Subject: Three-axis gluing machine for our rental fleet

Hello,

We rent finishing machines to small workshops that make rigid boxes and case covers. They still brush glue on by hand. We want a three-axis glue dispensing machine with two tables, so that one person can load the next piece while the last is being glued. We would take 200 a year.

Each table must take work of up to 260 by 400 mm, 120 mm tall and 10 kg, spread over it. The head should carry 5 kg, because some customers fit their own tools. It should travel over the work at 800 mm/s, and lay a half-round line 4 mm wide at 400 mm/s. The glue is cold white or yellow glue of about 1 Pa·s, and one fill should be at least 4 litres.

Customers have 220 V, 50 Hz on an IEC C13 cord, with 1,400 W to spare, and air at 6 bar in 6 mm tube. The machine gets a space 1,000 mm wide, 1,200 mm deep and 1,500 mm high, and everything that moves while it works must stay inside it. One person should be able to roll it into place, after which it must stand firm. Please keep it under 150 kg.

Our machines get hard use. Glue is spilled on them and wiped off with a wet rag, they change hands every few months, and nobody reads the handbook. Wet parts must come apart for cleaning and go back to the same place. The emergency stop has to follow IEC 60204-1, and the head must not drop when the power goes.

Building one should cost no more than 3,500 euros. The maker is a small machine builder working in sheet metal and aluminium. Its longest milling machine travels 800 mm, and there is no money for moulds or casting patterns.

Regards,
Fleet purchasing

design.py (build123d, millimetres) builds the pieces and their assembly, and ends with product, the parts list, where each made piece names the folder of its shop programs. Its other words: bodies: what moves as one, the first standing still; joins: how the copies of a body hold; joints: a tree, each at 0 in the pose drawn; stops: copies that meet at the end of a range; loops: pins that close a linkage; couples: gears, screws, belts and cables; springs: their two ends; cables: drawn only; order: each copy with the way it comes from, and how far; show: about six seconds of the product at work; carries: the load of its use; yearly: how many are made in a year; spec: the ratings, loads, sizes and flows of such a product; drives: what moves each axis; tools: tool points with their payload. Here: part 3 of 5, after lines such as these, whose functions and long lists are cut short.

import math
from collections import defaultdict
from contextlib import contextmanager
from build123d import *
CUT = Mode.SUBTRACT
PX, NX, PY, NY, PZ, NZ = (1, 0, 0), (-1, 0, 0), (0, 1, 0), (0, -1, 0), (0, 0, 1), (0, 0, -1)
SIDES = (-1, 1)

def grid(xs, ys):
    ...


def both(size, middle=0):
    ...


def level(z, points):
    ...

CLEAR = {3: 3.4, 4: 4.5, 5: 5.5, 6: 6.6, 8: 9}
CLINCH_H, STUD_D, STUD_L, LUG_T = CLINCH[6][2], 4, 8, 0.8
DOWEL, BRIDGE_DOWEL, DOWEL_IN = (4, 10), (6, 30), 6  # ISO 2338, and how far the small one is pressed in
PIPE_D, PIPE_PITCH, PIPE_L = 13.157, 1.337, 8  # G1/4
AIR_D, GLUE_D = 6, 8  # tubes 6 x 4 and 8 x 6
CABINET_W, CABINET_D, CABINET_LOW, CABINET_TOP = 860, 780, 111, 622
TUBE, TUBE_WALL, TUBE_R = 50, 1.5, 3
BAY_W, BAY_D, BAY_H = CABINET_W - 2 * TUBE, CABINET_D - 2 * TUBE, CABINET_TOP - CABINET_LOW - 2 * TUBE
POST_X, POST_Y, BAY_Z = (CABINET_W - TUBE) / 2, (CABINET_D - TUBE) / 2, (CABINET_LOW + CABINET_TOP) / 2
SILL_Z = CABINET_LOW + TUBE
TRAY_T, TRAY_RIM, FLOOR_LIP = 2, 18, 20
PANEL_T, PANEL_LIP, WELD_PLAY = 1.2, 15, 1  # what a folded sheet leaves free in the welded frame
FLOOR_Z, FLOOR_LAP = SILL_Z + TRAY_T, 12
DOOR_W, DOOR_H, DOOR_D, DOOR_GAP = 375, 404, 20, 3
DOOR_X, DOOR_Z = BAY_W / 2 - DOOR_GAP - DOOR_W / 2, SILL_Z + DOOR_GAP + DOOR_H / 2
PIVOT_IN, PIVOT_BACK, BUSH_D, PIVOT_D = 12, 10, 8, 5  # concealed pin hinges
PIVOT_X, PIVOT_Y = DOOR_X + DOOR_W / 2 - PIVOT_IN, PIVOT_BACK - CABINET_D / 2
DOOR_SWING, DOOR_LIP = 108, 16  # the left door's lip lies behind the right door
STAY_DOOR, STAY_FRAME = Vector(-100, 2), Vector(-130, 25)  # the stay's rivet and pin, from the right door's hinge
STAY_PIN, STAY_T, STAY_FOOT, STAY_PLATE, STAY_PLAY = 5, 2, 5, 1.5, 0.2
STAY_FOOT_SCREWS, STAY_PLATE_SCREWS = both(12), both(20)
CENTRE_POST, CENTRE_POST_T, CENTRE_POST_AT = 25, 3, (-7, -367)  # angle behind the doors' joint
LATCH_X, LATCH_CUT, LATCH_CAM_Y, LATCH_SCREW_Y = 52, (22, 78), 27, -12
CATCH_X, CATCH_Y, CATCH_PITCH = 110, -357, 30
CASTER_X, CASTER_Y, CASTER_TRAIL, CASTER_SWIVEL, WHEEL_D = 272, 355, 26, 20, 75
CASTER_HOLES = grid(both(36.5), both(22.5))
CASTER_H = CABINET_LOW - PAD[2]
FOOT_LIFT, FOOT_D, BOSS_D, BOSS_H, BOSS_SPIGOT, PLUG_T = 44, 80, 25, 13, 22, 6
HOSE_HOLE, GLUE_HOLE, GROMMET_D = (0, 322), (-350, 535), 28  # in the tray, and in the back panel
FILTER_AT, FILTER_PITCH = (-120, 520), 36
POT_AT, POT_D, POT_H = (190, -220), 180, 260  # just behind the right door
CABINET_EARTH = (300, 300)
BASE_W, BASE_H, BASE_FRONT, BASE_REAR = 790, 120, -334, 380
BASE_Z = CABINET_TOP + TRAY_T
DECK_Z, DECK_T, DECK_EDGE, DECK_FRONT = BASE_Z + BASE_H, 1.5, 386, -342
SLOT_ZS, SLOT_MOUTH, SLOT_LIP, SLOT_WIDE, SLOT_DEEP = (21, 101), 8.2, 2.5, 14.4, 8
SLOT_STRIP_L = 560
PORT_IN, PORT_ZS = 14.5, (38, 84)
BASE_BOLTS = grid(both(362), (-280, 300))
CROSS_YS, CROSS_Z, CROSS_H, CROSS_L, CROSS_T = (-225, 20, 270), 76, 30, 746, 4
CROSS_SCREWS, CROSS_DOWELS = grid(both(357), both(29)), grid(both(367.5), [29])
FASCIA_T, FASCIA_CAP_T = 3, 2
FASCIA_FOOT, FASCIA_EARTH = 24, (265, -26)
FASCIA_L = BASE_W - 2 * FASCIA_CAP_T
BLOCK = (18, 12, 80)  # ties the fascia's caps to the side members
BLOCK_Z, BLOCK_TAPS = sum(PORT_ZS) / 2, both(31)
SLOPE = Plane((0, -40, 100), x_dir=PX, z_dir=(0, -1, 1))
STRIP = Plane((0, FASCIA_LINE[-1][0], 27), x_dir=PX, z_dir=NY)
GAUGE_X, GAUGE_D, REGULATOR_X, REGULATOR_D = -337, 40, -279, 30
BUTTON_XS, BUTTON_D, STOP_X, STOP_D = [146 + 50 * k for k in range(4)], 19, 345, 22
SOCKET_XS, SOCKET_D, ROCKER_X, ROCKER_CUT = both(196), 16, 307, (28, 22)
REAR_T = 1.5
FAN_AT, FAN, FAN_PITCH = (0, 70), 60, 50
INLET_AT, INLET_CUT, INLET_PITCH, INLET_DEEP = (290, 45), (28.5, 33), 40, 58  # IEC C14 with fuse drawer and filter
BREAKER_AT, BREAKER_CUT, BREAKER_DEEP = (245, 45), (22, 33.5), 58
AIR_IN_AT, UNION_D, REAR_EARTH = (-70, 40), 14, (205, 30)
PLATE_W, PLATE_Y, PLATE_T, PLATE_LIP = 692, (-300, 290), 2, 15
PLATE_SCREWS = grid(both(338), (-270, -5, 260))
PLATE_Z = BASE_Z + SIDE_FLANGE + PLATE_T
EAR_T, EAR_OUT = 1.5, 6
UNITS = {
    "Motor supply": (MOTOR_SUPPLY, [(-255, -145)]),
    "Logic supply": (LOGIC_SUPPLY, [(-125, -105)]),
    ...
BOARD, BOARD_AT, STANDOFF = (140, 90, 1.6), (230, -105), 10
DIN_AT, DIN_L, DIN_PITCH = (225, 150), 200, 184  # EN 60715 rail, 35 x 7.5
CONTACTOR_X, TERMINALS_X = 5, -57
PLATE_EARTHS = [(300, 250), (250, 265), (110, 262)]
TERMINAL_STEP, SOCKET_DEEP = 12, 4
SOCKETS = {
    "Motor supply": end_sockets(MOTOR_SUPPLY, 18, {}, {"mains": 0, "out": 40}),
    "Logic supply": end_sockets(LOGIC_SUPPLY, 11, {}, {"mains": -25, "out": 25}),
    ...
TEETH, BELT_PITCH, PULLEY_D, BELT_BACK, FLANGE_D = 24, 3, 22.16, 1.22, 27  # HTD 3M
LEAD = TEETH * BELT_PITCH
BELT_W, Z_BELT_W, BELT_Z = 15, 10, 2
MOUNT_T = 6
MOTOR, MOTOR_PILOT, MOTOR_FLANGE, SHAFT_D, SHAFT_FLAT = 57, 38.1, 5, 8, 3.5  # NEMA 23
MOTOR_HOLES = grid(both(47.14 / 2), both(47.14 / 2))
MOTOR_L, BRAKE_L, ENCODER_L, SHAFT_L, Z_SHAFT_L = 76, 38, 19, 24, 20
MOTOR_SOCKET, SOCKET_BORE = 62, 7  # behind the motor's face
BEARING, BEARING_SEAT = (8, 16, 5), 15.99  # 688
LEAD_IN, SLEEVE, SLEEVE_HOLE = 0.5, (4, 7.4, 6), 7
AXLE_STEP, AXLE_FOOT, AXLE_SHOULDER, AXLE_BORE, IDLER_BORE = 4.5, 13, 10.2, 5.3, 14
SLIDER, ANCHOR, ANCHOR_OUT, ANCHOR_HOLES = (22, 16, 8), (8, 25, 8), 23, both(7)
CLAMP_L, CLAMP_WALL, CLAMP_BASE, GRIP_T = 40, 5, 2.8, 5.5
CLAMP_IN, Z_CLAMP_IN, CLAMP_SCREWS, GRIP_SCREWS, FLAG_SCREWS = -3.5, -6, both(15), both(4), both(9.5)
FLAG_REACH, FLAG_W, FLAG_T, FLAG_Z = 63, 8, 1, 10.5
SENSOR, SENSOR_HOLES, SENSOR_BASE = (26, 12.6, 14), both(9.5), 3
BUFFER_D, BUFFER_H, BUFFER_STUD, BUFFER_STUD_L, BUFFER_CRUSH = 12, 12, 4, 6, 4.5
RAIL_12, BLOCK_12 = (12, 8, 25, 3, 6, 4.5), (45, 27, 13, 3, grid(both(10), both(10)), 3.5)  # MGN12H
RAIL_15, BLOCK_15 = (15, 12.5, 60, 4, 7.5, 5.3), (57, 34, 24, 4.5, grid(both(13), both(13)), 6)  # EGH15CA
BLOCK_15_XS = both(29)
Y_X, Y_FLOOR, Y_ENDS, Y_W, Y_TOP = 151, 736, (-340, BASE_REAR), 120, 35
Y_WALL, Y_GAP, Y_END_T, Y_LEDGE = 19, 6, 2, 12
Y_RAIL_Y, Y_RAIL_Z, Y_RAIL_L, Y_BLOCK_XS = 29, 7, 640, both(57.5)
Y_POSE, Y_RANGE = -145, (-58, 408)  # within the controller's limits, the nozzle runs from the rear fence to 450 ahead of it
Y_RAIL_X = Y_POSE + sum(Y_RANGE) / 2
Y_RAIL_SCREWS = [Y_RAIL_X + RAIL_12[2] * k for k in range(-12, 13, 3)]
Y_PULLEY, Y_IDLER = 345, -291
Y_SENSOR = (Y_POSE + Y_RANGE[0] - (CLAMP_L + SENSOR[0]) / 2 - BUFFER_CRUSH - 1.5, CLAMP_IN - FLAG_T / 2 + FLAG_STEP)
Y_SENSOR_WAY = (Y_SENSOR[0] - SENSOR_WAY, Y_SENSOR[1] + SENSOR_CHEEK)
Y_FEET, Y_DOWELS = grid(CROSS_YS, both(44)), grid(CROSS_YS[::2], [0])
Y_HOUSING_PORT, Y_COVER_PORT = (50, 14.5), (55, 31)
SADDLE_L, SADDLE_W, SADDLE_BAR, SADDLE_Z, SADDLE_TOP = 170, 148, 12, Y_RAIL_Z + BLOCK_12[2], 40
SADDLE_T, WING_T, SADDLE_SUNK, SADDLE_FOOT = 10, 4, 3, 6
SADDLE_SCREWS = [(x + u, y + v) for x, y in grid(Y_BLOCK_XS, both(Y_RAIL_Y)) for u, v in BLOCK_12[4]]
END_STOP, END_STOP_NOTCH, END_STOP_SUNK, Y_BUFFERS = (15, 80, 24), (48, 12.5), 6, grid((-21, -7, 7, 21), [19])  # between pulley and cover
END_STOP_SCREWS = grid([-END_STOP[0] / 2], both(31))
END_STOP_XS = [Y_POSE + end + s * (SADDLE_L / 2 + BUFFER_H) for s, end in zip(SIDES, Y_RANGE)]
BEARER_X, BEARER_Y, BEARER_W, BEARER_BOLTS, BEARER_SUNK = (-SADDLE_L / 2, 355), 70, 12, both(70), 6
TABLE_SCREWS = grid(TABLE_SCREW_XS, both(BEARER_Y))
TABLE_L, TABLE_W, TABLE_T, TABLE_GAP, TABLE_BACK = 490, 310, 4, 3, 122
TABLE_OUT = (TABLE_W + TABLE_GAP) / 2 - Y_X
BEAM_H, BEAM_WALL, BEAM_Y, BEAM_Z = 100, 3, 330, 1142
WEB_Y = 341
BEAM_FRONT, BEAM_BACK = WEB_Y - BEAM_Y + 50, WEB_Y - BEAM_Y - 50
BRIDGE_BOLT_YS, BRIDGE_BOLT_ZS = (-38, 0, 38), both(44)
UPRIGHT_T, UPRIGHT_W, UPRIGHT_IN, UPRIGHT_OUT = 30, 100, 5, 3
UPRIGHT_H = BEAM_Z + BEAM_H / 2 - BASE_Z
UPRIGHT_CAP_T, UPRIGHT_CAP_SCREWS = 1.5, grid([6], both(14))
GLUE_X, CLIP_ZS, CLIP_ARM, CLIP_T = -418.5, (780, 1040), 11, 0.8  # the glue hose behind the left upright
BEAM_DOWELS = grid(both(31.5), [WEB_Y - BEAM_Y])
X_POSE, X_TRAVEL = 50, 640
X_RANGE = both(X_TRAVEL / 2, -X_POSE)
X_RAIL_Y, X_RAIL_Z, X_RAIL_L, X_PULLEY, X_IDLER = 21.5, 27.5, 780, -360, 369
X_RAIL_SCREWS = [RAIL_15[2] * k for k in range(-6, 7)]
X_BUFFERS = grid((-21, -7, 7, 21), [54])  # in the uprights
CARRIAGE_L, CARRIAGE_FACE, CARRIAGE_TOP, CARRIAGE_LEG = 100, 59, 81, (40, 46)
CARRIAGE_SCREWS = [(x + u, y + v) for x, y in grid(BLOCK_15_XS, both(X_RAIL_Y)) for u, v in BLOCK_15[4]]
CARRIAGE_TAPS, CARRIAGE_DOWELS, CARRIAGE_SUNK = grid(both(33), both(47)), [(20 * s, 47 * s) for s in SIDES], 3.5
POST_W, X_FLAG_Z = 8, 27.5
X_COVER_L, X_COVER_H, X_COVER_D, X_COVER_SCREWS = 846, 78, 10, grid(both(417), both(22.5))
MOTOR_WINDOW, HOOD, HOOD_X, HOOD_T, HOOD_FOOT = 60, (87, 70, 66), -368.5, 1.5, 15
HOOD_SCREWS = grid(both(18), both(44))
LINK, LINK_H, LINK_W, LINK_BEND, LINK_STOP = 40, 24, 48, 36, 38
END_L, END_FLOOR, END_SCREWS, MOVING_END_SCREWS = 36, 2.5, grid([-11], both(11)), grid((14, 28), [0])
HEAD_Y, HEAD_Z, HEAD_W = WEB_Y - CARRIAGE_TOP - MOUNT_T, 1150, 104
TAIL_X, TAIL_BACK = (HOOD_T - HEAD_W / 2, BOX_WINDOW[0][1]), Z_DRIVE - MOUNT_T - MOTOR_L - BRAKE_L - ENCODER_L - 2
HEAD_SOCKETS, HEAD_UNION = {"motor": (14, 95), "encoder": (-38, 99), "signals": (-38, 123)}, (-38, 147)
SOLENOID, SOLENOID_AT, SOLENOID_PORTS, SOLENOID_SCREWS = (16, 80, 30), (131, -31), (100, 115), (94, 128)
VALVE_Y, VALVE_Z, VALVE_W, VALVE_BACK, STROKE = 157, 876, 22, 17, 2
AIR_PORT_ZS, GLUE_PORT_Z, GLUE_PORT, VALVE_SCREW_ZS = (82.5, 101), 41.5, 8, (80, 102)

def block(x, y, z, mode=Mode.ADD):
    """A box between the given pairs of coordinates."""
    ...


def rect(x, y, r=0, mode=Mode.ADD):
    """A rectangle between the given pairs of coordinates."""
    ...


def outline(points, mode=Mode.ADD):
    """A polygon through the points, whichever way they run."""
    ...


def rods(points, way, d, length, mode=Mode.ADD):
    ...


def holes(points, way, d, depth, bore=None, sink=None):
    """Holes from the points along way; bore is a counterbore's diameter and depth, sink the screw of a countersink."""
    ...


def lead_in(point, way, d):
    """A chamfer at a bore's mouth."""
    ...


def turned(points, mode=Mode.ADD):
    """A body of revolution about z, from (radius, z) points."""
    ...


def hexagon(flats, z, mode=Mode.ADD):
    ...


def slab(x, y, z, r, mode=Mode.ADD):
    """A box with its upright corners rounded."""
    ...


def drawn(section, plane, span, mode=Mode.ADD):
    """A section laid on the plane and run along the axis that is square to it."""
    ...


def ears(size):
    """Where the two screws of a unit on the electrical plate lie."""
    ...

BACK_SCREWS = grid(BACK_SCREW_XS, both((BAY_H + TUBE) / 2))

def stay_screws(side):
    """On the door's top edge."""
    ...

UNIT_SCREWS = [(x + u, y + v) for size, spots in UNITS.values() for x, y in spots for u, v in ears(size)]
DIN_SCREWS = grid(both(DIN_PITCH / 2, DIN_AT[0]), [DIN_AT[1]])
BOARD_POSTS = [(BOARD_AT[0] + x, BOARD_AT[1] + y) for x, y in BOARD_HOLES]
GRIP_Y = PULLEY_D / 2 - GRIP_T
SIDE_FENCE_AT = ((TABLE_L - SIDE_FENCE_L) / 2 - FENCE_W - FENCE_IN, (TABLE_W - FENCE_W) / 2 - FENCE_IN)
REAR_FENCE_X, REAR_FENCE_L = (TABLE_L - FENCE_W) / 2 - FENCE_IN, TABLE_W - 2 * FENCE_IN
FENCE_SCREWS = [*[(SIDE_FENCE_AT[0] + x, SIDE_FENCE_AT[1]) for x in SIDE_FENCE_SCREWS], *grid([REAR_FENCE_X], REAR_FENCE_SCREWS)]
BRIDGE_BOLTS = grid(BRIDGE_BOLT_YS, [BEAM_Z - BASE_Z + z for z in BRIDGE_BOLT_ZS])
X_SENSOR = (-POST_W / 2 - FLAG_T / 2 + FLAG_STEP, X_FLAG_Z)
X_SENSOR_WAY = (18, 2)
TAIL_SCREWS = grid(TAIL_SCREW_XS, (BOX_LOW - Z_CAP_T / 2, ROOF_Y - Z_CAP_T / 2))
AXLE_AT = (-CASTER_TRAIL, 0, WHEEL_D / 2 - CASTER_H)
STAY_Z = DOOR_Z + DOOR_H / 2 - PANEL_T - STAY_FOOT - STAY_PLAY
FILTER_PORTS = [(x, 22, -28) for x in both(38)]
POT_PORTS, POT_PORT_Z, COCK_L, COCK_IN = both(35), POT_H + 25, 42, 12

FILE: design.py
def make_glue_pot():
    r = POT_D / 2
    with BuildPart() as pot:
        turned([(0, 0), (r, 0), (r, POT_H - 16), (r + 14, POT_H - 16), (r + 14, POT_H), (0, POT_H), (0, POT_H - 4), (r - 1.5, POT_H - 4), (r - 1.5, 2), (0, 2)])
        rods(level(POT_H, grid(POT_PORTS, [0])), PZ, 18, POT_PORT_Z - POT_H)
        rods([(POT_PORTS[1], 0, POT_H)], NZ, 10, POT_H - 12)
        for x, depth in zip(POT_PORTS, (30, POT_PORT_Z - 12)):
            holes([(x, 0, POT_PORT_Z)], NZ, 8, depth, bore=(PIPE_D, PIPE_L + 2))
        rods([(0, -45, POT_H)], PZ, 16, 36)
        with PolarLocations(r + 2, 4, 45):
            rods([(0, 0, POT_H)], PZ, 22, 18)
    return pot.part


def make_sleeve_fitting(tube):
    with BuildPart() as fitting:
        rods([(0, 0, COCK_L)], NZ, PIPE_D, COCK_L + PIPE_L)
        hexagon(17, (0, 6))
        turned([(0, 9), (11, 9), (12, 10), (12, 29), (11, 30), (0, 30)])
        holes([(0, 0, COCK_L)], NZ, tube - 2, COCK_L + PIPE_L, bore=(tube, COCK_IN))
    return fitting.part


# ---------------------------------------------------------------- bought units: drives


def motor_body(z):
    """Square, with its corners cut away for the screws."""
    with BuildSketch(Plane.XY.offset(z[0]), mode=Mode.PRIVATE) as shape:
        Rectangle(MOTOR, MOTOR)
        with GridLocations(MOTOR, MOTOR, 2, 2):
            RectangleRounded(19, 19, 4, mode=CUT)
    extrude(shape.sketch, z[1] - z[0], dir=PZ)


def motor_socket(depth):
    """The keyed socket of a lead."""
    holes([(-MOTOR / 2, 0, -depth)], PX, SOCKET_BORE, SOCKET_DEEP)


def make_stator():
    with BuildPart() as stator:
        slab(both(MOTOR / 2), both(MOTOR / 2), (-MOTOR_FLANGE, 0), 4)
        motor_body((-MOTOR_L, -MOTOR_FLANGE))
        rods([(0, 0, 0)], PZ, MOTOR_PILOT, 1.6)
        holes(level(0, MOTOR_HOLES), NZ, 5, MOTOR_FLANGE)
        holes([(0, 0, 2)], NZ, SHAFT_D + 0.1, MOTOR_L + 2)
        holes([(0, 0, -12)], NZ, 35.4, MOTOR_L - 24)
        motor_socket(MOTOR_SOCKET)
    return stator.part


def make_rotor(shaft, tail):
    with BuildPart() as rotor:
        rods([(0, 0, shaft)], NZ, SHAFT_D, shaft + MOTOR_L + tail)
        rods([(0, 0, -12.1)], NZ, 35, MOTOR_L - 24.2)
        block((SHAFT_FLAT, SHAFT_D), both(SHAFT_D), (5, shaft), CUT)
    return rotor.part


def make_motor_back(length, bore):
    """The encoder's or the brake's case, behind the motor."""
    with BuildPart() as case:
        motor_body((-length, 0))
        holes([(0, 0, 0)], NZ, SHAFT_D + 0.4, bore)
        motor_socket(length / 2)
    return case.part


def toothed_wheel(belt):
    """With its flanges; gives the heights of their outer faces."""
    low, top = BELT_Z - 1.5, BELT_Z + belt + 1.5
    with BuildSketch(Plane.XY.offset(low), mode=Mode.PRIVATE) as teeth:
        Circle(PULLEY_D / 2)
        with PolarLocations(PULLEY_D / 2 - 0.3, TEETH):
            Circle(0.95, mode=CUT)
    extrude(teeth.sketch, top - low, dir=PZ)
    rods([(0, 0, low), (0, 0, top - 1)], PZ, FLANGE_D, 1)
    return low, top


def make_pulley(belt):
    with BuildPart() as pulley:
        low, top = toothed_wheel(belt)
        holes([(0, 0, low)], PZ, SHAFT_D, top - low)
        holes([(0, 0, BELT_Z + belt / 2)], PX, 4, FLANGE_D)
    return pulley.part


def make_idler(belt):
    """Toothed like the pulley, with one seat for two bearings that ends on a lip."""
    with BuildPart() as idler:
        low, top = toothed_wheel(belt)
        holes([(0, 0, top)], NZ, IDLER_BORE, top - low, bore=(BEARING_SEAT, (top - low) / 2 + BEARING[2]))
        lead_in((0, 0, top), NZ, BEARING_SEAT)
    return idler.part


def make_belt(centres, width):
    """The belt's back; its teeth lie in the pulley's grooves"""
    with BuildPart() as belt:
        with BuildSketch(Plane.XY.offset(BELT_Z)):
            SlotCenterToCenter(centres, PULLEY_D + 2 * BELT_BACK)
            SlotCenterToCenter(centres, PULLEY_D, mode=CUT)
        extrude(amount=width)
    return belt.part


def make_belt_grip(width):
    with BuildPart() as grip:
        with BuildSketch(Plane.XY.offset(BELT_Z)):
            rect(both(CLAMP_L / 2), (GRIP_Y, PULLEY_D / 2))
            with Locations((0, PULLEY_D / 2 - 0.3)):
                with GridLocations(BELT_PITCH, 1, CLAMP_L // BELT_PITCH, 1):
                    Circle(0.95, mode=CUT)
        extrude(amount=width)
        holes([(x, GRIP_Y, BELT_Z + width / 2) for x in GRIP_SCREWS], PY, 4.1, 1.5)
    return grip.part


def rail_section(rail, play=0):
    w, h = rail[0] / 2 + play, rail[1] + play
    with BuildSketch(mode=Mode.PRIVATE) as section:
        rect(both(w), (0, h))
        with Locations(*grid(both(w), [rail[1] - 2.5])):
            Circle(1.2 - play, mode=CUT)
    return section.sketch


def make_rail(rail, length):
    _, h, pitch, screw, bore, deep = rail
    count = int((length / 2 - 5) // pitch)
    with BuildPart() as piece:
        drawn(rail_section(rail), Plane.YZ, both(length / 2))
        holes([(pitch * k, 0, h) for k in range(-count, count + 1)], NZ, screw + 0.5, h, bore=(bore, deep))
    return piece.part


def make_block(rail, size):
    length, width, top, low, taps, deep = size
    with BuildPart() as piece:
        block(both(length * 0.36), both(width / 2), (low, top))
        block(both(length / 2), both(width / 2 - 0.5), (low, top - 0.5))
        drawn(rail_section(rail, 0.03), Plane.YZ, both(length), CUT)
        holes(level(top, taps), NZ, rail[3], deep)
    return piece.part


def make_buffer():
    """Polyurethane, cast on a stud's head, and struck on its end; one body"""
    with BuildPart() as buffer:
        rods([(0, 0, 0)], PZ, BUFFER_D, BUFFER_H)
        rods([(0, 0, 0)], NZ, BUFFER_STUD, BUFFER_STUD_L)
    return buffer.part


def make_sensor(h):
    l, w, _ = SENSOR
    with BuildPart() as sensor:
        slab(both(l / 2), both(w / 2), (0, SENSOR_BASE), 3)
        block(both(3.5), both(w / 2), (0, h))
        block(both(l), both(2.5), (SENSOR_BASE + 1, h), CUT)
        holes(level(0, grid(SENSOR_HOLES, [0])), PZ, 3.2, SENSOR_BASE)
    return sensor.part


def link_cheeks(ends, pin, eye):
    """Both side plates from x = ends[0] to ends[1]; a pin on the inner half lap, an eye in the outer one."""
    r, out, lap, inner = LINK_H / 2, LINK_W / 2, LINK_W / 2 - 2.75, LINK_W / 2 - 5.5
    for s in SIDES:
        block(ends, (s * inner, s * out), both(r))
        if pin is not None:
            rods([(pin, s * inner, 0)], (0, s, 0), LINK_H, lap - inner - 0.15)
            block((pin, ends[0]), (s * inner, s * (lap - 0.15)), both(r))
            rods([(pin, s * inner, 0)], (0, s, 0), 7, out - inner - 0.2)
        if eye is not None:
            rods([(eye, s * out, 0)], (0, -s, 0), LINK_H, out - lap - 0.15)
            block((ends[1], eye), (s * (lap + 0.15), s * out), both(r))
            holes([(eye, s * out, 0)], (0, -s, 0), 7.2, out - lap)


def make_chain_link():
    """The outer bars butt when the chain lies straight, the inner ones at its tightest bend."""
    r, inner, lap = LINK_H / 2, LINK_W / 2 - 5.5, LINK_H / 2 + 0.3
    back = r * math.tan(math.radians(LINK_STOP / 2)) + 0.05
    with BuildPart() as link:
        link_cheeks((lap, LINK - lap), 0, LINK)
        for z, x in (((-r, END_FLOOR - r), 0.05), ((r - END_FLOOR, r), back)):
            block((x, LINK - x), both(inner - 0.3), z)
            block((lap + 2, LINK - lap - 2), both(inner), z)
    return link.part


def make_chain_fixed_end():
    r, inner = LINK_H / 2, LINK_W / 2 - 5.5
    with BuildPart() as end:
        link_cheeks((-END_L, -r - 0.3), None, 0)
        block((-17, -0.05), both(inner - 0.3), (-r, END_FLOOR - r))
        block((-17, -r - 2), both(inner), (-r, END_FLOOR - r))
        with BuildSketch(Plane.XZ):
            outline([(-END_L, r), (-END_L, 3), (-r - 2, r)])
        extrude(amount=LINK_W, both=True, mode=CUT)
        holes(level(-r, END_SCREWS), PZ, CLEAR[4], END_FLOOR)
    return end.part


def make_chain_moving_end():
    r, inner = LINK_H / 2, LINK_W / 2 - 5.5
    with BuildPart() as end:
        link_cheeks((r + 0.3, END_L), 0, None)
        block((6, END_L), both(inner - 0.3), (r - END_FLOOR, r))
        block((r + 2, END_L), both(inner), (r - END_FLOOR, r))
        holes(level(r, MOVING_END_SCREWS), NZ, CLEAR[4], END_FLOOR)
    return end.part


# ---------------------------------------------------------------- bought units: controls. z = 0 is the panel's face.


def make_button():
    r = BUTTON_D / 2
    with BuildPart() as button:
        turned([(0, 2.2), (6.5, 2.2), (6.5, 1), (7.8, 1), (7.8, 2), (9.5, 2), (11, 0), (r, 0), (r, -16), (8, -16), (8, -32), (0, -32)])
    return button.part


def make_stop_body():
    r = STOP_D / 2
    with BuildPart() as body:
        turned([(0, 9), (13, 9), (14.5, 7), (14.5, 0), (r, 0), (r, -14), (10, -14), (10, -44), (0, -44)])
    return body.part


def make_stop_head():
    with BuildPart() as head:
        rods([(0, 0, 13)], PZ, 32, 11)
        fillet(head.edges().group_by(Axis.Z)[-1], 5)
        rods([(0, 0, 9)], PZ, 20, 4)
    return head.part


def make_gauge():
    r = GAUGE_D / 2
    with BuildPart() as gauge:
        turned([(0, 1), (18, 1), (18, 5), (20.5, 5), (22, 3), (22, 0), (r, 0), (r, -22), (5, -22), (5, -36), (0, -36)])
        holes([(0, 0, 1)], NZ, 2, 5)
    return gauge.part


def make_gauge_dial():
    with BuildPart() as dial:
        rods([(0, 0, 1)], PZ, 36, 1)
        with BuildSketch(Plane.XY.offset(2)):
            with PolarLocations(14.5, 11, -45, 270, endpoint=True):
                Rectangle(4, 0.7)
        extrude(amount=-0.3, mode=CUT)
        holes([(0, 0, 1)], PZ, 2.4, 1)
    return dial.part


def make_gauge_hand():
    with BuildPart() as hand:
        with BuildSketch(Plane.XY.offset(2)):
            outline([(5, 1.3), (5, -1.3), (-14, -0.3), (-14, 0.3)])
            Circle(2.2)
        extrude(amount=0.8)
        rods([(0, 0, 2)], NZ, 2, 6)
    return hand.part


def make_gauge_clamp():
    with BuildPart() as clamp:
        block(both(24), both(6), (-24, -FASCIA_T))
        block(both(22), both(7), (-22, 0), CUT)
        holes([(0, 0, -22)], NZ, 10.2, 2)
    return clamp.part


def make_regulator():
    with BuildPart() as body:
        rods([(0, 0, 9)], NZ, REGULATOR_D, 9 + FASCIA_T)
        slab(both(20), both(18), (-45, -FASCIA_T), 6)
        rods([(0, 0, -32)], PX, 13, 32)
        rods(level(-45, grid(both(10), [0])), NZ, 12, 6)
    return body.part

def make_regulator_knob():
    with BuildPart() as knob:
        rods([(0, 0, 9)], PZ, 28, 28)
        fillet(knob.edges().group_by(Axis.Z)[-1], 3)
        with PolarLocations(14.3, 18):
            rods([(0, 0, 13)], PZ, 2, 24, CUT)
    return knob.part


def make_round_socket(d):
    r = d / 2
    with BuildPart() as socket:
        turned([(0, 2), (r - 2, 2), (r - 2, 8), (r, 8), (r, 2), (r + 1.5, 2), (r + 1.5, 0), (r, 0), (r, -10), (r - 2, -10), (r - 2, -16), (0, -16)])
    return socket.part


UNION_OUT, UNION_IN = 14, 18


def make_air_union():
    with BuildPart() as union:
        hexagon(17, (0, 5))
        rods([(0, 0, UNION_OUT)], NZ, UNION_D, UNION_OUT + UNION_IN)
        holes([(0, 0, UNION_OUT)], NZ, AIR_D, UNION_OUT + UNION_IN)
    return union.part


def make_d_sub(shell, pitch):
    """Its rear shell passes through the panel."""
    w, h = shell
    with BuildPart() as socket:
        slab(both(pitch / 2 + 3), both(6.25), (0, 1), 1)
        slab(both(w / 2), both(h / 2), (-12, 0), 2.8)
        slab(both(w / 2 - 1.5), both(4), (1, 7), 2.5)
        holes(level(0, grid(both(pitch / 2), [0])), PZ, 3.2, 1)
    return socket.part


def make_mains_inlet():
    """The plug's mouth lies over the fuse's drawer."""
    w, h = INLET_CUT
    with BuildPart() as inlet:
        slab(both(INLET_PITCH / 2 + 4), both(h / 2 + 1), (0, 1), 2)
        slab(both(w / 2 - 0.1), both(h / 2 - 0.1), (-INLET_DEEP, 3), 2.8)
        slab(both(12.25), (-2, 14.5), (-14, 3), 2, CUT)
        slab(both(12), (-14, -5), (2, 3), 1, CUT)
        holes(level(0, grid(both(INLET_PITCH / 2), [0])), PZ, 3.2, 1)
    return inlet.part


def make_breaker():
    w, h = BREAKER_CUT
    with BuildPart() as breaker:
        slab(both(w / 2 + 1.5), both(h / 2 + 1.5), (0, 2.5), 1.5)
        slab(both(w / 2 - 0.1), both(h / 2 - 0.1), (-BREAKER_DEEP, 0), 1.2)
        with BuildSketch(Plane.YZ):
            outline([(-12, 2.5), (12, 2.5), (12, 7), (0, 4.5), (-12, 4)])
            for s in SIDES:
                outline([(s * (h / 2 - 1), -REAR_T), (s * (h / 2 + 0.5), -REAR_T), (s * (h / 2 - 1), -14)])
        extrude(amount=7, both=True)
    return breaker.part


def make_rocker_body():
    w, h = ROCKER_CUT
    with BuildPart() as body:
        slab(both(w / 2 + 2), both(h / 2 + 1.5), (0, 2.5), 1.5)
        slab(both(w / 2 - 0.1), both(h / 2 - 0.1), (-22, 0), 2.8)
        with BuildSketch(Plane.XZ):
            for s in SIDES:
                outline([(s * (w / 2 - 1), -FASCIA_T), (s * (w / 2 + 0.5), -FASCIA_T), (s * (w / 2 - 1), -14)])
        extrude(amount=3, both=True)
        block(both(11), both(8), (0, 3), CUT)
    return body.part


def make_rocker():
    with BuildPart() as rocker:
        with BuildSketch(Plane.XZ):
            outline([(-10.8, 0), (10.8, 0), (10.8, 6), (0, 3.5), (-10.8, 3)])
        extrude(amount=7.8, both=True)
    return rocker.part


def make_fan():
    with BuildPart() as fan:
        slab(both(FAN / 2), both(FAN / 2), (0, 15), 4)
        holes([(0, 0, 0)], PZ, FAN - 3, 15)
        rods([(0, 0, 1)], PZ, 26, 13)
        with PolarLocations(20, 7):
            with Locations((0, 0, 7.5)):
                Box(19, 12, 1, rotation=(40, 0, 0))
        holes(level(0, grid(both(FAN_PITCH / 2), both(FAN_PITCH / 2))), PZ, 4, 15)
    return fan.part


# ---------------------------------------------------------------- bought units on the electrical plate


def sockets(piece):
    for mouth, way in SOCKETS[piece].values():
        holes([mouth], -Vector(way), SOCKET_BORE, SOCKET_DEEP)


def make_unit(piece, ribs=0):
    """A cased unit with a step along each end over the terminals."""
    w, d, h = size = UNITS[piece][0]
    with BuildPart() as unit:
        block(both(w / 2), both(d / 2), (0, h))
        block(both(min(w / 2, 15)), both(d / 2 + 2 * EAR_OUT), (0, EAR_T))
        holes(level(0, ears(size)), PZ, CLEAR[4], EAR_T)
        for k in range(ribs):
            block(both(2, (k - (ribs - 1) / 2) * 9), both(d / 2 - 24), (h - 3, h), CUT)
        if ribs:
            for s in SIDES:
                block(both(w / 2), (s * (d / 2 - 14), s * d / 2), (h - TERMINAL_STEP, h), CUT)
        sockets(piece)
    return unit.part


def make_din_rail():
    with BuildPart() as rail:
        with BuildSketch(Plane.YZ):
            outline([(0, 0), (13.5, 0), (13.5, 6.5), (17.5, 6.5), (17.5, 7.5), (12.5, 7.5), (12.5, 1), (0, 1)])
            mirror(about=Plane.YZ)
        extrude(amount=DIN_L / 2, both=True)
        holes(level(0, grid(both(DIN_PITCH / 2), [0])), PZ, CLEAR[4], 1)
    return rail.part


def make_din_unit(piece, width, depth, height):
    with BuildPart() as unit:
        with BuildSketch(Plane.YZ):
            outline([(0, 7.5), (17.5, 7.5), (17.5, 6.5), (16.9, 6.5), (17.5, 3), (depth / 2, 3), (depth / 2, height * 0.7), (22, height * 0.7), (22, height), (0, height)])
            mirror(about=Plane.YZ)
        extrude(amount=width / 2, both=True)
        sockets(piece)
    return unit.part


def make_solenoid():
    w, h, d = SOLENOID
    with BuildPart() as valve:
        block((0, w), both(h / 2), both(d / 2))
        holes([(0, y - SOLENOID_AT[0], 4) for y in SOLENOID_PORTS], PX, 5, 7)
        holes([(0, y - SOLENOID_AT[0], -6) for y in SOLENOID_SCREWS], PX, 3, 8)
    return valve.part


STRAIGHT_L = 27
AIR_ELBOW, GLUE_ELBOW = (5, 3.5, 8, 10, 17, AIR_D), (GLUE_PORT, 6, 13, 13, 22, GLUE_D)  # thread and its length, flats, reach out and up, tube


def make_straight_fitting():
    with BuildPart() as fitting:
        turned([(1.25, -4), (2.5, -4), (2.5, 0), (5, 0), (5, STRAIGHT_L - 4), (6, STRAIGHT_L - 4), (6, STRAIGHT_L), (3, STRAIGHT_L), (3, 12), (1.25, 12)])
    return fitting.part


def make_elbow(d, length, flats, out, up, tube):
    """Screws in along -z; the tube leaves along +x."""
    body = max(flats - 0.5, tube + 4)
    with BuildPart() as fitting:
        rods([(0, 0, 0)], NZ, d, length)
        hexagon(flats, (0, 4))
        rods([(0, 0, 4)], PZ, body, out + body / 2 - 4)
        rods([(0, 0, out)], PX, body + 0.5, up)
        holes([(0, 0, -length)], PZ, d / 2, length + out + d / 4)
        holes([(up, 0, out)], NX, d / 2 - 0.1, up, bore=(tube, 11))
    return fitting.part


# ---------------------------------------------------------------- assembly

# Threadlocker goes on the needle, the set screws, the idlers' axles, the hinge pins and every screw of a carriage.

PLACES, BODIES, JOINS, JOINTS, LOOPS, COUPLES, STOPS, DRIVES = defaultdict(list), defaultdict(list), [], [], [], [], [], []
STEPS = [[]]


def frame(origin, z=PZ, x=None):
    return Plane(origin, x_dir=x, z_dir=z).location


def neat(vector):
    return [round(v, 4) + 0.0 for v in vector]


class Rig:
    """Places copies in the frame of one sub-assembly, and notes their bodies and the order in which they go in."""

    def __init__(self, place=Location(), body="frame"):
        self.place, self.body = place, body

    def on(self, body):
        return Rig(self.place, body)

    def at(self, origin, z=PZ, x=PX):
        return Rig(self.place * frame(origin, z, x), self.body)

    def point(self, p=(0, 0, 0)):
        return neat((self.place * Pos(*p)).position)

    def way(self, v):
        return neat(Vector(self.point(v)) - Vector(self.point()))

    def put(self, piece, *spots):
        names = []
        for spot in spots or [(0, 0, 0)]:
            PLACES[piece].append(self.place * (spot if isinstance(spot, Location) else Pos(*spot)))
            names.append(f"{piece}-{len(PLACES[piece])}")
        BODIES[self.body] += names
        return names

    def step(self, names, way, travel=60):
        STEPS[-1].append({"put": names, "from": self.way(way), "travel": travel})
        return names

    def from_behind(self, piece, points, way, lift):
        """Fasteners inside the cabinet come in through its open back."""
        names = self.put(piece, *[frame(p, way) for p in points])
        STEPS[-1].append({"put": names, "path": [neat(Vector(self.way(way)) * lift), [0, CABINET_D + TUBE, 0]]})

    def fit(self, piece, *spots, way=PZ, travel=60):
        return self.step(self.put(piece, *spots), way, travel)

    def screw(self, piece, points, way=PZ, travel=40, x=None):
        """Screws or nuts whose axes point along way, from which they come."""
        return self.fit(piece, *[frame(p, way, x) for p in points], way=way, travel=travel)

    def dowels(self, points, way, seat):
        """Pressed into the seat at the points of its face, from which they stand out along way."""
        join(self.screw("Dowel 4x10", [Vector(p) - Vector(way) * DOWEL_IN for p in points], way, 20), seat, "press")

    def joint(self, name, kind, p, axis, **more):
        JOINTS.append({"name": name, "type": kind, "on": self.body, "moves": name, "at": self.point(p), "axis": self.way(axis), **more})


def join(these, those, how):
    JOINS.extend([a, b, how] for a in these for b in those)


@contextmanager
def group(name, rig, way, travel):
    """What goes in inside this block is built aside, and then brought in as one."""
    STEPS.append([])
    yield
    steps = STEPS.pop()
    STEPS[-1].append({"group": name, "steps": steps})
    rig.step(["@" + name], way, travel)


WORLD = Rig()
LATCH_RIG = WORLD.at((LATCH_X, -CABINET_D / 2, DOOR_Z), NY).on("right door")
FILTER_RIG = WORLD.at((FILTER_AT[0], CABINET_D / 2 + PANEL_T, FILTER_AT[1]))
FASCIA = WORLD.at((0, DECK_FRONT, BASE_Z))
SLOPE_RIG, STRIP_RIG = Rig(FASCIA.place * SLOPE.location), Rig(FASCIA.place * STRIP.location)
REAR = WORLD.at((0, BASE_REAR, BASE_Z))
PLATE = WORLD.at((0, 0, PLATE_Z))
EARTHS = {  # the stud's place on the face that takes the lug, the piece that it is pressed into, and that piece's thickness
    "inlet": (PLATE.at((*PLATE_EARTHS[0], 0)), "Electrical plate-1", PLATE_T),
    "plate": (PLATE.at((*PLATE_EARTHS[1], 0)), "Electrical plate-1", PLATE_T),
    "terminals": (PLATE.at((*PLATE_EARTHS[2], 0)), "Electrical plate-1", PLATE_T),
    "cabinet": (WORLD.at((*CABINET_EARTH, CABINET_TOP), NZ), "Tray-1", TRAY_T),
    "fascia": (FASCIA.at((*FASCIA_EARTH, FASCIA_T), PZ, NX), "Fascia-1", FASCIA_T),
    "rear panel": (REAR.at((REAR_EARTH[0], 0, REAR_EARTH[1]), NY, PZ), "Rear panel-1", REAR_T),
}
Y_RIGS = {side: WORLD.at((s * Y_X, 0, Y_FLOOR), PZ, PY) for side, s in zip(("left", "right"), SIDES)}
BEAM = WORLD.at((0, WEB_Y, BEAM_Z), NY)
HEAD = WORLD.at((X_POSE, HEAD_Y, HEAD_Z), NY).on("x")
VALVE = WORLD.at((X_POSE, VALVE_Y, VALVE_Z)).on("z")


def weld_cabinet():
    """MIG welded in a jig; each side panel is pushed into its rear lower corner, and stitched from inside."""
    heights, posts = (CABINET_LOW + TUBE / 2, CABINET_TOP - TUBE / 2), {}
    for x, y in grid(both(POST_X), both(POST_Y)):
        with group(f"post {len(posts) + 1}", WORLD, PZ, 600):
            plug = WORLD.fit("Foot plug", (x, y, CABINET_LOW))
            join(WORLD.fit("Foot boss", (x, y, CABINET_LOW), way=NZ), plug, "weld")
            posts[x, y] = WORLD.fit("Post", frame((x, y, BAY_Z + PLUG_T / 2), PX, PZ))
            join(plug, posts[x, y], "weld")
    sills = {}
    for z, up, along in zip(heights, (PZ, NZ), (PX, NX)):
        for piece, y in (("Front rail", -POST_Y), ("Rear rail", POST_Y)):
            sills[0, y, z] = WORLD.fit(piece, frame((0, y, z), up, along), way=(0, y / POST_Y, 0))
            join(sills[0, y, z], posts[-POST_X, y] + posts[POST_X, y], "weld")
        for x in both(POST_X):
            sills[x, 0, z] = WORLD.fit("Side rail", frame((x, 0, z), up, PY), way=(x / POST_X, 0, 0))
            join(sills[x, 0, z], posts[x, -POST_Y] + posts[x, POST_Y], "weld")
        if up == PZ:
            join(WORLD.fit("Floor", frame((0, 0, FLOOR_Z), NZ, PX), travel=500), sills[-POST_X, 0, z] + sills[POST_X, 0, z], "weld")
    top = [n for key, names in sills.items() if key[2] == heights[1] for n in names]
    join(WORLD.fit("Centre post", (*CENTRE_POST_AT, SILL_Z), way=NY), [sills[0, -POST_Y, z][0] for z in heights], "weld")
    for x, y in grid(both(CASTER_X), both(CASTER_Y)):
        join(WORLD.fit("Caster pad", (x, y, CASTER_H), way=NZ), sills[0, math.copysign(POST_Y, y), heights[0]], "weld")
    for s in SIDES:
        panel = WORLD.fit("Side panel", frame((s * CABINET_W / 2, WELD_PLAY / 2, BAY_Z - WELD_PLAY / 2), (-s, 0, 0), PY), way=(s, 0, 0))
        join(panel, sills[s * POST_X, 0, heights[0]] + posts[s * POST_X, POST_Y], "weld")
    join(WORLD.fit("Tray", (0, 0, CABINET_TOP)), top, "weld")


def fit_cabinet():
    for k, (x, y) in enumerate(grid(both(CASTER_X), both(CASTER_Y)), 1):
        caster, wheel = WORLD.at((x, y, CASTER_H)), frame(AXLE_AT, PY)
        fork = Rig(caster.place * Rot(0, 0, CASTER_SWIVEL), f"caster {k}")
        rolling = fork.on(f"caster wheel {k}")
        caster.step(caster.put("Caster plate") + fork.put("Caster fork") + rolling.put("Caster hub", wheel) + rolling.put("Caster tyre", wheel), NZ)
        caster.joint(fork.body, "hinge", (0, 0, 0), PZ)
        fork.joint(rolling.body, "hinge", AXLE_AT, PY)
        for s in SIDES:
            bolts = caster.put("Hex bolt M8x10", *[frame((u, v, -3), NZ) for u, v in CASTER_HOLES if s * v > 0])
            STEPS[-1].append({"put": bolts, "path": [[0, 0, -10.5], [0, 45 * s, 0], [0, 0, -CASTER_H]]})
    for k, (x, y) in enumerate(grid(both(POST_X), both(POST_Y)), 1):
        with group(f"foot {k}", WORLD, NZ, 100):
            WORLD.step(WORLD.put("Foot pad", (x, y, FOOT_LIFT)) + WORLD.put("Foot stud", (x, y, FOOT_LIFT)), PZ)
            WORLD.fit("Thin nut M16", (x, y, CABINET_LOW - BOSS_H - 8), travel=100)
    join(WORLD.fit("Tray grommet", (*HOSE_HOLE, BASE_Z)), ["Tray-1"], "snap")
    WORLD.from_behind("Glue pot", [(*POT_AT, FLOOR_Z)], PZ, 10)
    join(["Glue pot-1"], ["Floor-1"], "rests")
    for piece, x in zip(("Vent valve", "Glue coupling"), POT_PORTS):
        WORLD.fit(piece, (POT_AT[0] + x, POT_AT[1], FLOOR_Z + POT_PORT_Z))
    for z, up, rail in ((SILL_Z, PZ, "Front rail-1"), (SILL_Z + BAY_H, NZ, "Front rail-2")):
        join(WORLD.screw("Hinge bush", level(z, grid(both(PIVOT_X), [PIVOT_Y])), up), [rail], "press")
    for s, side in zip(SIDES, ("left", "right")):
        catch = WORLD.fit("Catch", (s * CATCH_X, CATCH_Y, SILL_Z))
        WORLD.screw("Tapping screw", level(SILL_Z + 3, grid(both(CATCH_PITCH / 2, s * CATCH_X), [CATCH_Y])))
        door = WORLD.at((s * DOOR_X, -CABINET_D / 2, DOOR_Z), PY).on(f"{side} door")
        pivot = s * (DOOR_W / 2 - PIVOT_IN)
        with group(door.body, WORLD, NY, 200):
            leaf = door.fit(f"{side.title()} door")
            for t in SIDES:
                join(door.screw("Clinch nut M6", [(pivot, t * (DOOR_H / 2 - PANEL_T), PIVOT_BACK)], (0, -t, 0)), leaf, "press")
            if s > 0:
                fit_latch()
            stay = fit_stay(door, side, s)
        for t in SIDES:
            door.from_behind("Hinge pin", [(pivot, t * (DOOR_H / 2 - PANEL_T - CLINCH_H), PIVOT_BACK)], (0, -t, 0), 20)
        pin = Vector(s * (PIVOT_X + STAY_FRAME.X), PIVOT_Y + STAY_FRAME.Y, SILL_Z + BAY_H - STAY_PLATE)
        WORLD.from_behind("Tapping screw", [pin + Vector(x, 0) for x in STAY_PLATE_SCREWS], NZ, 25)
        # A hand swings the door; shut, its magnet holds it
        WORLD.joint(door.body, "hinge", (s * PIVOT_X, PIVOT_Y, DOOR_Z), (0, 0, s), range=[0, DOOR_SWING], holds_by="hand", after={"latch": 90, "right door": 90} if s < 0 else {"latch": 90})
        STOPS.extend({"joint": door.body, "at": at, "between": pair} for at, pair in ((0, leaf + catch), (DOOR_SWING, stay)))
    LATCH_RIG.on("latch").from_behind("Latch cam", [(0, LATCH_CAM_Y, 0)], PZ, -40)
    LATCH_RIG.joint("latch", "hinge", (0, LATCH_CAM_Y, 0), NZ, range=[0, 90], holds_by=["Latch cam-1", "Latch body-1"])


def fit_latch():
    """The button frees a flush lever, which turns the cam."""
    LATCH_RIG.step(LATCH_RIG.put("Latch body") + LATCH_RIG.put("Latch lever") + LATCH_RIG.put("Latch button"), PZ)
    LATCH_RIG.fit("Latch bracket", way=NZ)
    LATCH_RIG.screw("Button screw M4x8", [(0, LATCH_SCREW_Y, -18.5)], NZ)


def fit_stay(door, side, s):
    """The arm turns on the door, and slides along a pin under the top rail."""
    rivet, pin = (Vector(s * (PIVOT_X + at.X), PIVOT_Y + at.Y, STAY_Z) for at in (STAY_DOOR, STAY_FRAME))
    leaf, arm = WORLD.on(door.body), WORLD.on(f"{side} stay")
    pair = arm.put("Stay arm", frame(rivet, PZ, pin - rivet)) + WORLD.put("Stay pin", pin)
    WORLD.step(pair + leaf.put("Stay foot", rivet), PY)
    door.screw("Button screw M3x6", stay_screws(s), NY)
    leaf.joint(arm.body, "hinge", rivet, PZ)
    LOOPS.append({"between": [arm.body, "frame"], "at": neat(pin), "axis": PZ, "type": "slot", "along": neat((pin - rivet).normalized())})
    return pair


def close_cabinet():
    WORLD.from_behind("Washer M8", level(CABINET_TOP, BASE_BOLTS), NZ, 70)
    WORLD.from_behind("Hex bolt M8x12", level(CABINET_TOP - 1.6, BASE_BOLTS), NZ, 70)
    back = WORLD.at((0, CABINET_D / 2 + PANEL_T, BAY_Z), NY)
    with group("back panel", WORLD, PY, 60):
        panel = back.fit("Back panel")
        join(back.screw("Panel grommet", [(GLUE_HOLE[0], GLUE_HOLE[1] - BAY_Z, 0)], NZ), panel, "snap")
        FILTER_RIG.fit("Air filter", way=PY)
        FILTER_RIG.screw("Vent valve", FILTER_PORTS[:1], NX)
        FILTER_RIG.screw("Cap screw M4x8", [(x, 2, 0) for x in both(FILTER_PITCH / 2)], PY)
        FILTER_RIG.screw("Nut M4", [(x, -PANEL_T, 0) for x in both(FILTER_PITCH / 2)], NY)
    back.screw("Tapping screw", level(0, BACK_SCREWS), NZ)


def fit_motor(rig, axis, x, kind=""):
    """A stepper with its pulley, from behind the plate. Z's has a brake."""
    motor, rotor = rig.at((x, 0, -MOUNT_T)), f"{axis} rotor"
    name = lambda piece: (kind + piece).capitalize()
    belt, length = (Z_BELT_W, MOTOR_L + BRAKE_L) if kind else (BELT_W, MOTOR_L)
    with group(f"{axis} motor", rig, NZ, 60):
        pair = motor.put(name("stator")) + motor.on(rotor).put(name("rotor"))
        rig.step(pair + motor.put(name("encoder"), (0, 0, -length)) + (motor.put("Z brake", (0, 0, -MOTOR_L)) if kind else []), PZ)
        pulley = rig.on(rotor).fit(name("pulley"), (x, 0, 0))
        rig.on(rotor).screw("Set screw M4x6", [(x + SHAFT_FLAT + 6, 0, BELT_Z + belt / 2)], PX)
    motor.screw("Cap screw M4x10", level(-MOTOR_FLANGE, MOTOR_HOLES), NZ, length + ENCODER_L + 10)
    rig.joint(rotor, "hinge", (x, 0, 0), PZ)
    return pair, pulley


def fit_idler(rig, axis, piece, screw):
    """The rig's origin is the foot of the axle."""
    wheel = rig.on(f"{axis} idler")
    with group(wheel.body, rig, PZ, 80):
        idler = wheel.fit(piece, (0, 0, AXLE_STEP + BEARING[2] - BELT_Z - (BELT_W if piece == "Idler" else Z_BELT_W) / 2))
        for z in (AXLE_STEP, AXLE_STEP + BEARING[2]):
            rings = rig.step(rig.put("Bearing inner ring", (0, 0, z)) + wheel.put("Bearing outer ring", (0, 0, z)), PZ)
            join(rings[1:], idler, "press")
        rig.fit("Idler axle", way=NZ)
    rig.screw(screw, [(0, 0, AXLE_STEP + 2 * BEARING[2])], travel=80)
    rig.joint(wheel.body, "hinge", (0, 0, 0), PZ)
    return idler


def fit_tensioner(rig, axis, x):
    """A jack screw moves the idler along its slot, and the axle's screw then clamps it. Y's draws, and X's pushes."""
    back, middle = rig.at((x, 0, -MOUNT_T), PZ, NX), -ANCHOR[2] / 2
    if axis == "x":
        with group("x jack", back, NX, 100):
            back.fit("Jack block", (ANCHOR_OUT, 0, 0))
            back.screw("Cap screw M4x25", [(SLIDER[1] / 2 + 25, 0, middle)], PX)
        rig.fit("Tension slider", (x, 0, -MOUNT_T), way=PX)
    else:
        with group(f"{axis} tensioner", back, PX, 80):
            back.fit("Tension slider")
            back.fit("Tension anchor", (ANCHOR_OUT, 0, 0), way=PX)
            back.screw("Cap screw M4x20", [(ANCHOR_OUT + ANCHOR[0] / 2, 0, middle)], PX)
    back.screw("Sunk screw M4x12", level(MOUNT_T, grid([ANCHOR_OUT], ANCHOR_HOLES)), travel=80)
    return fit_idler(rig.at((x, 0, 0)), axis, "Idler", "Button screw M5x30")


def fit_grip(rig, piece, belt):
    """The teeth carry the pull, so its set screws take only 0.4 N m."""
    rig.fit(piece, way=PZ if belt == Z_BELT_W else NZ)
    rig.screw("Set screw M4x10", [(x, GRIP_Y + 1.5 - 10, BELT_Z + belt / 2) for x in GRIP_SCREWS], NY)


def fit_flag(rig, face, z):
    rig.fit("Flag", frame((0, face, z), NY, PX), way=NY)
    rig.screw("Button screw M3x6", [(x, face - FLAG_T, z) for x in FLAG_SCREWS], NY)


def fit_sleeve(rig, wall):
    """Lines the hole of a sensor's cable."""
    join(rig.fit("Cable sleeve", (0, 0, -SLEEVE[2])), wall, "press")


def fit_sensor(rig, piece="Home sensor"):
    rig.fit(piece)
    rig.screw("Button screw M3x8", level(SENSOR_BASE, grid(SENSOR_HOLES, [0])))


def lay_belt(rig, piece, centres):
    """The belt is an endless loop: it is gripped in the clamp, goes in with it, and is then laid over the wheels"""
    belt = rig.put(piece, (sum(centres) / 2, 0, 0))
    STEPS[-1].append({"put": belt, "in_place": "threaded"})
    return belt


def list_slide(rig, axis, span, slide, buffers, motor, pulley, idler, clamp, belt, rating):
    """The slide with its stops, its drive and what turns with it; buffers are the two sets that it meets."""
    rig.joint(axis, "slide", (0, 0, 0), PX, range=list(span))
    STOPS.extend({"joint": axis, "at": at, "between": slide + pair[:1]} for at, pair in zip(span, buffers))
    COUPLES.append({"follows": f"{axis} rotor", "drive": axis, "ratio": -360 / LEAD, "between": pulley + clamp, "belt": belt[0]})
    COUPLES.append({"follows": f"{axis} idler", "drive": f"{axis} rotor", "between": idler + pulley, "belt": belt[0]})
    DRIVES.append({"joint": axis, "by": motor, **rating})


def pull(newton_metres):
    """What a motor's torque gives at the belt, in N."""
    return round(newton_metres * 2000 * math.pi / LEAD)


# The controller ramps every axis at 5 m/s2: with its full load, X or a table then asks about 85 N, and Z 100 N
FAST, RAMP = {"rated": pull(1.2), "peak": pull(2.0), "speed": 900}, 5000
# The brake holds 175 N: 2.7 times the slide with the full 5 kg
LIFT = {"rated": pull(1.6), "peak": pull(2.0), "speed": 300, "brake": True}


def build_y_slide(side):
    rig, axis = Y_RIGS[side], f"y {side}"
    moving = rig.at((Y_POSE, 0, 0)).on(axis)
    housing = rig.fit("Y housing")
    fit_sleeve(rig.at((*Y_SENSOR_WAY, 0)), housing)
    rig.fit("Y rail", *level(Y_RAIL_Z, grid([Y_RAIL_X], both(Y_RAIL_Y))))
    rig.screw("Cap screw M3x10", level(Y_RAIL_Z + RAIL_12[1] - RAIL_12[5], grid(Y_RAIL_SCREWS, both(Y_RAIL_Y))))
    moving.fit("Y block", *level(Y_RAIL_Z, grid(Y_BLOCK_XS, both(Y_RAIL_Y))), way=NX, travel=300)
    motor, pulley = fit_motor(rig, axis, Y_PULLEY)
    idler = fit_tensioner(rig, axis, Y_IDLER)
    fit_sensor(rig.at((*Y_SENSOR, 0)))
    with group(f"{axis} saddle", rig, PZ, 60):
        clamp = moving.fit("Belt clamp")
        fit_grip(moving, "Belt grip", BELT_W)
        fit_flag(moving, CLAMP_IN, FLAG_Z)
        saddle = moving.fit("Saddle")
        moving.screw("Cap screw M4x12", level(SADDLE_Z + SADDLE_T - 4.5, grid(CLAMP_SCREWS, [0])))
    moving.screw("Cap screw M3x10", level(SADDLE_Z + SADDLE_T - SADDLE_SUNK, SADDLE_SCREWS))
    belt, buffers = lay_belt(rig, "Y belt", (Y_IDLER, Y_PULLEY)), []
    for s, x in zip(SIDES, END_STOP_XS):
        end = rig.at((x, 0, Y_RAIL_Z), PZ, (-s, 0, 0))
        end.fit("End stop")
        end.screw("Cap screw M6x30", level(END_STOP[2] - END_STOP_SUNK, END_STOP_SCREWS))
        buffers.append(end.screw("Buffer", [(0, y, z) for y, z in Y_BUFFERS], PX, 20))
    list_slide(rig, axis, Y_RANGE, saddle, buffers, motor, pulley, idler, clamp, belt, FAST)
    rig.fit("Y cover")
    for x, way, out in ((Y_ENDS[0] - Y_END_T, NX, 0), (Y_ENDS[1], PX, Y_END_T)):
        rig.fit("Y end plate", (x, 0, 0), way=way)
        for piece, (y, z) in (("Button screw M4x10", Y_HOUSING_PORT), ("Button screw M3x8", Y_COVER_PORT)):
            rig.screw(piece, [(x + out, v, z) for v in both(y)], way)
    rig.dowels(level(-MOUNT_T, Y_DOWELS), NZ, housing)


def fit_table(side, s):
    saddle = Y_RIGS[side].at((Y_POSE, 0, 0)).on(f"y {side}")
    saddle.fit("Table bearer", *level(0, grid([0], both(BEARER_Y))))
    saddle.screw("Cap screw M4x20", level(SADDLE_TOP - BEARER_SUNK, grid(BEARER_BOLTS, both(BEARER_Y))))
    rig = saddle.at((TABLE_BACK, -s * TABLE_OUT, SADDLE_TOP))
    with group(f"{side} table", rig, PZ, 40):
        rig.fit(f"{side.title()} table")
        rig.fit("Side fence", (*SIDE_FENCE_AT, TABLE_T))
        rig.fit("Rear fence", frame((REAR_FENCE_X, 0, TABLE_T), PZ, PY))
        rig.screw("Sunk screw M3x10", level(0, FENCE_SCREWS), NZ)
    rig.screw("Sunk screw M4x12", [(x - TABLE_BACK, y + s * TABLE_OUT, TABLE_T) for x, y in TABLE_SCREWS])


def fit_electrics():
    PLATE.fit("Electrical plate", (0, 0, -PLATE_T))
    join(PLATE.fit("Standoff", *level(-PLATE_T, BOARD_POSTS), way=NZ), ["Electrical plate-1"], "press")
    join(PLATE.screw("Clinch nut M4", level(-PLATE_T, UNIT_SCREWS + DIN_SCREWS), NZ), ["Electrical plate-1"], "press")
    PLATE.fit("Interface board", (*BOARD_AT, STANDOFF - PLATE_T))
    PLATE.screw("Button screw M3x6", level(STANDOFF - PLATE_T + BOARD[2], BOARD_POSTS))
    for piece, (size, spots) in UNITS.items():
        PLATE.fit(piece, *level(0, spots))
    PLATE.screw("Button screw M4x6", level(EAR_T, UNIT_SCREWS))
    rail = PLATE.fit("DIN rail", (*DIN_AT, 0))
    PLATE.screw("Button screw M4x6", level(1, DIN_SCREWS))
    for piece, x in (("Contactor", CONTACTOR_X), ("Terminals", TERMINALS_X)):
        join(PLATE.fit(piece, (DIN_AT[0] + x, DIN_AT[1], 0), travel=90), rail, "snap")
    for name in ("inlet", "plate", "terminals"):
        earth_point(name)


def earth_point(name):
    """A flush stud on bare metal, with a serrated washer, the lug and a nut."""
    rig, sheet, t = EARTHS[name]
    join(rig.fit("Earth stud", (0, 0, -t), way=NZ, travel=20), [sheet], "press")
    for k, piece in enumerate(("Serrated washer M4", "Earth lug", "Nut M4")):
        if name == "cabinet":
            rig.from_behind(piece, [(0, 0, k * LUG_T)], PZ, 70)
        else:
            rig.fit(piece, (0, 0, k * LUG_T), travel=20)


def build_base():
    with group("electrics", WORLD, PZ, 10):
        fit_electrics()
    STEPS[-1].pop()
    for s, side in zip(SIDES, ("Left", "Right")):
        member = WORLD.fit(f"{side} side member", (s * BASE_W / 2, 0, BASE_Z))
        WORLD.dowels([(x, cross + y, BASE_Z + CROSS_Z) for x, y in CROSS_DOWELS if s * x > 0 for cross in CROSS_YS[::2]], PZ, member)
    WORLD.step(["@electrics"], PZ, 140)
    PLATE.screw("Button screw M4x8", level(0, PLATE_SCREWS))
    with group("y slides", WORLD, PZ, 150):
        WORLD.fit("Cross member", *[(0, y, BASE_Z + CROSS_Z) for y in CROSS_YS])
        for side, rig in Y_RIGS.items():
            with group(f"{side} slide", WORLD, PZ, 130):
                build_y_slide(side)
            rig.screw("Cap screw M5x10", level(-MOUNT_T - CROSS_T, Y_FEET), NZ)
    WORLD.screw("Cap screw M6x12", [(x, cross + y, BASE_Z + CROSS_Z + CROSS_T) for x, y in CROSS_SCREWS for cross in CROSS_YS])
    for s, side in zip(SIDES, ("Left", "Right")):
        member = WORLD.at((s * BASE_W / 2, 0, BASE_Z), PZ, (s, 0, 0))
        join(member.fit("Slot strip", *[(0, s * (BASE_FRONT + SLOT_STRIP_L / 2), z) for z in SLOT_ZS], way=PX), [f"{side} side member-1"], "snap")
        WORLD.fit("Slot nut", *[frame((s * (BASE_W / 2 - SLOT_LIP), BEAM_Y + y, BASE_Z + z), (s, 0, 0), PY) for y, z in grid(BRIDGE_BOLT_YS[::2], SLOT_ZS)], way=PY, travel=120)
        WORLD.fit("Fascia block", frame((s * FASCIA_L / 2, BASE_FRONT, BASE_Z + BLOCK_Z), (0, 0, s), (s, 0, 0)), way=NY)
        WORLD.screw("Cap screw M5x20", [(s * (BASE_W / 2 - PORT_IN), BASE_FRONT - BLOCK[1], BASE_Z + z) for z in PORT_ZS], NY)


def build_x_slide():
    """Gives the carriage, and the parts of its drive."""
    moving = BEAM.at((X_POSE, 0, 0)).on("x")
    beam = BEAM.fit("Beam")
    BEAM.fit("X rail", *level(X_RAIL_Z, grid([0], both(X_RAIL_Y))))
    BEAM.screw("Cap screw M4x14", level(X_RAIL_Z + RAIL_15[1] - RAIL_15[5], grid(X_RAIL_SCREWS, both(X_RAIL_Y))))
    moving.fit("Block", *level(X_RAIL_Z, grid(BLOCK_15_XS, both(X_RAIL_Y))), way=PX, travel=450)
    with group("x carriage", BEAM, PX, 450):
        clamp = moving.fit("Belt clamp")
        fit_grip(moving, "Belt grip", BELT_W)
        moving.fit("Clamp post")
        fit_flag(moving, -POST_W / 2, X_FLAG_Z)
        carriage = moving.fit("X carriage")
        moving.screw("Cap screw M4x45", level(CARRIAGE_FACE, grid(CLAMP_SCREWS, [0])), travel=60)
        moving.dowels(level(CARRIAGE_TOP, CARRIAGE_DOWELS), PZ, carriage)
    moving.screw("Cap screw M4x8", level(CARRIAGE_FACE - CARRIAGE_SUNK, CARRIAGE_SCREWS))
    motor, pulley = fit_motor(BEAM, "x", X_PULLEY)
    idler = fit_tensioner(BEAM, "x", X_IDLER)
    belt = lay_belt(BEAM, "X belt", (X_PULLEY, X_IDLER))
    for s in SIDES:
        BEAM.dowels([(s * BASE_W / 2, y, z) for y, z in BEAM_DOWELS], (s, 0, 0), beam)
    return carriage, (motor, pulley, idler, clamp, belt)

def build_bridge():
    (carriage, drive), buffers = build_x_slide(), []
    for s, side in zip(SIDES, ("Left", "Right")):
        upright = WORLD.at((s * BASE_W / 2, BEAM_Y, BASE_Z))
        with group(f"{side.lower()} upright", WORLD, (s, 0, 0), 60):
            column = upright.fit(f"{side} upright")
            upright.fit("Upright cap", frame((0, 0, UPRIGHT_H), PZ, (s, 0, 0)))
            upright.screw("Button screw M3x8", [(s * x, y, UPRIGHT_H + UPRIGHT_CAP_T) for x, y in UPRIGHT_CAP_SCREWS])
            buffers.append(BEAM.screw("Buffer", [(s * BASE_W / 2, y, z) for y, z in X_BUFFERS], (-s, 0, 0)))
            if s < 0:
                fit_sensor(BEAM.at((-BASE_W / 2, *X_SENSOR), PX, PZ), "X home sensor")
                fit_sleeve(BEAM.at((-BASE_W / 2, *X_SENSOR_WAY), PX, PZ), column)
                clips = [(GLUE_X + CLIP_ARM, BASE_REAR, z) for z in CLIP_ZS]
                WORLD.screw("Hose clip", clips, PY, x=PX)
                WORLD.screw("Button screw M4x6", [(x, y + 2 * CLIP_T, z) for x, y, z in clips], PY)
        upright.screw("Bridge sleeve", [(s * UPRIGHT_IN, y, z) for y, z in BRIDGE_BOLTS if y], (s, 0, 0))
        upright.screw("Button screw M5x40", [(s * UPRIGHT_T, y, z) for y, z in BRIDGE_BOLTS], (s, 0, 0), 50)
    list_slide(BEAM, "x", X_RANGE, carriage, buffers, *drive, FAST)
    BEAM.fit("Motor hood", (HOOD_X, 0, BEAM_BACK - HOOD[2]), way=NZ, travel=80)
    BEAM.screw("Button screw M4x6", [(HOOD_X + x, y, BEAM_BACK - HOOD_T) for x, y in HOOD_SCREWS], NZ)
    BEAM.fit("X cover", (0, 0, BEAM_FRONT), way=PX, travel=900)
    for s in SIDES:
        BEAM.fit("Cover spacer", *[(x, y, BEAM_FRONT) for x, y in X_COVER_SCREWS if s * x > 0], way=(s, 0, 0), travel=20)
    BEAM.screw("Button screw M4x14", level(BEAM_FRONT + X_COVER_D, X_COVER_SCREWS))


def on_hood(at):
    return HEAD.at((*at, TAIL_BACK - HOOD_T), NZ, PY)


def fit_z_hood():
    """Every lead and the air tube of the head unplug here. Each plug fits its own socket only."""
    with group("z hood", HEAD, NZ, 60):
        HEAD.fit("Z hood")
        for name, at in HEAD_SOCKETS.items():
            on_hood(at).fit({"motor": "Motor socket", "encoder": "Encoder socket", "signals": "Head socket"}[name])
            on_hood(at).fit("Panel nut M12", (0, 0, -HOOD_T - 3), way=NZ, travel=20)
        fit_union(on_hood(HEAD_UNION), HOOD_T)
    HEAD.screw("Button screw M3x8", level(TAIL_BACK - HOOD_T, TAIL_SCREWS), NZ)


def fit_union(rig, wall):
    rig.fit("Air union")
    rig.fit("Panel nut M14", (0, 0, -wall - 3), way=NZ, travel=20)
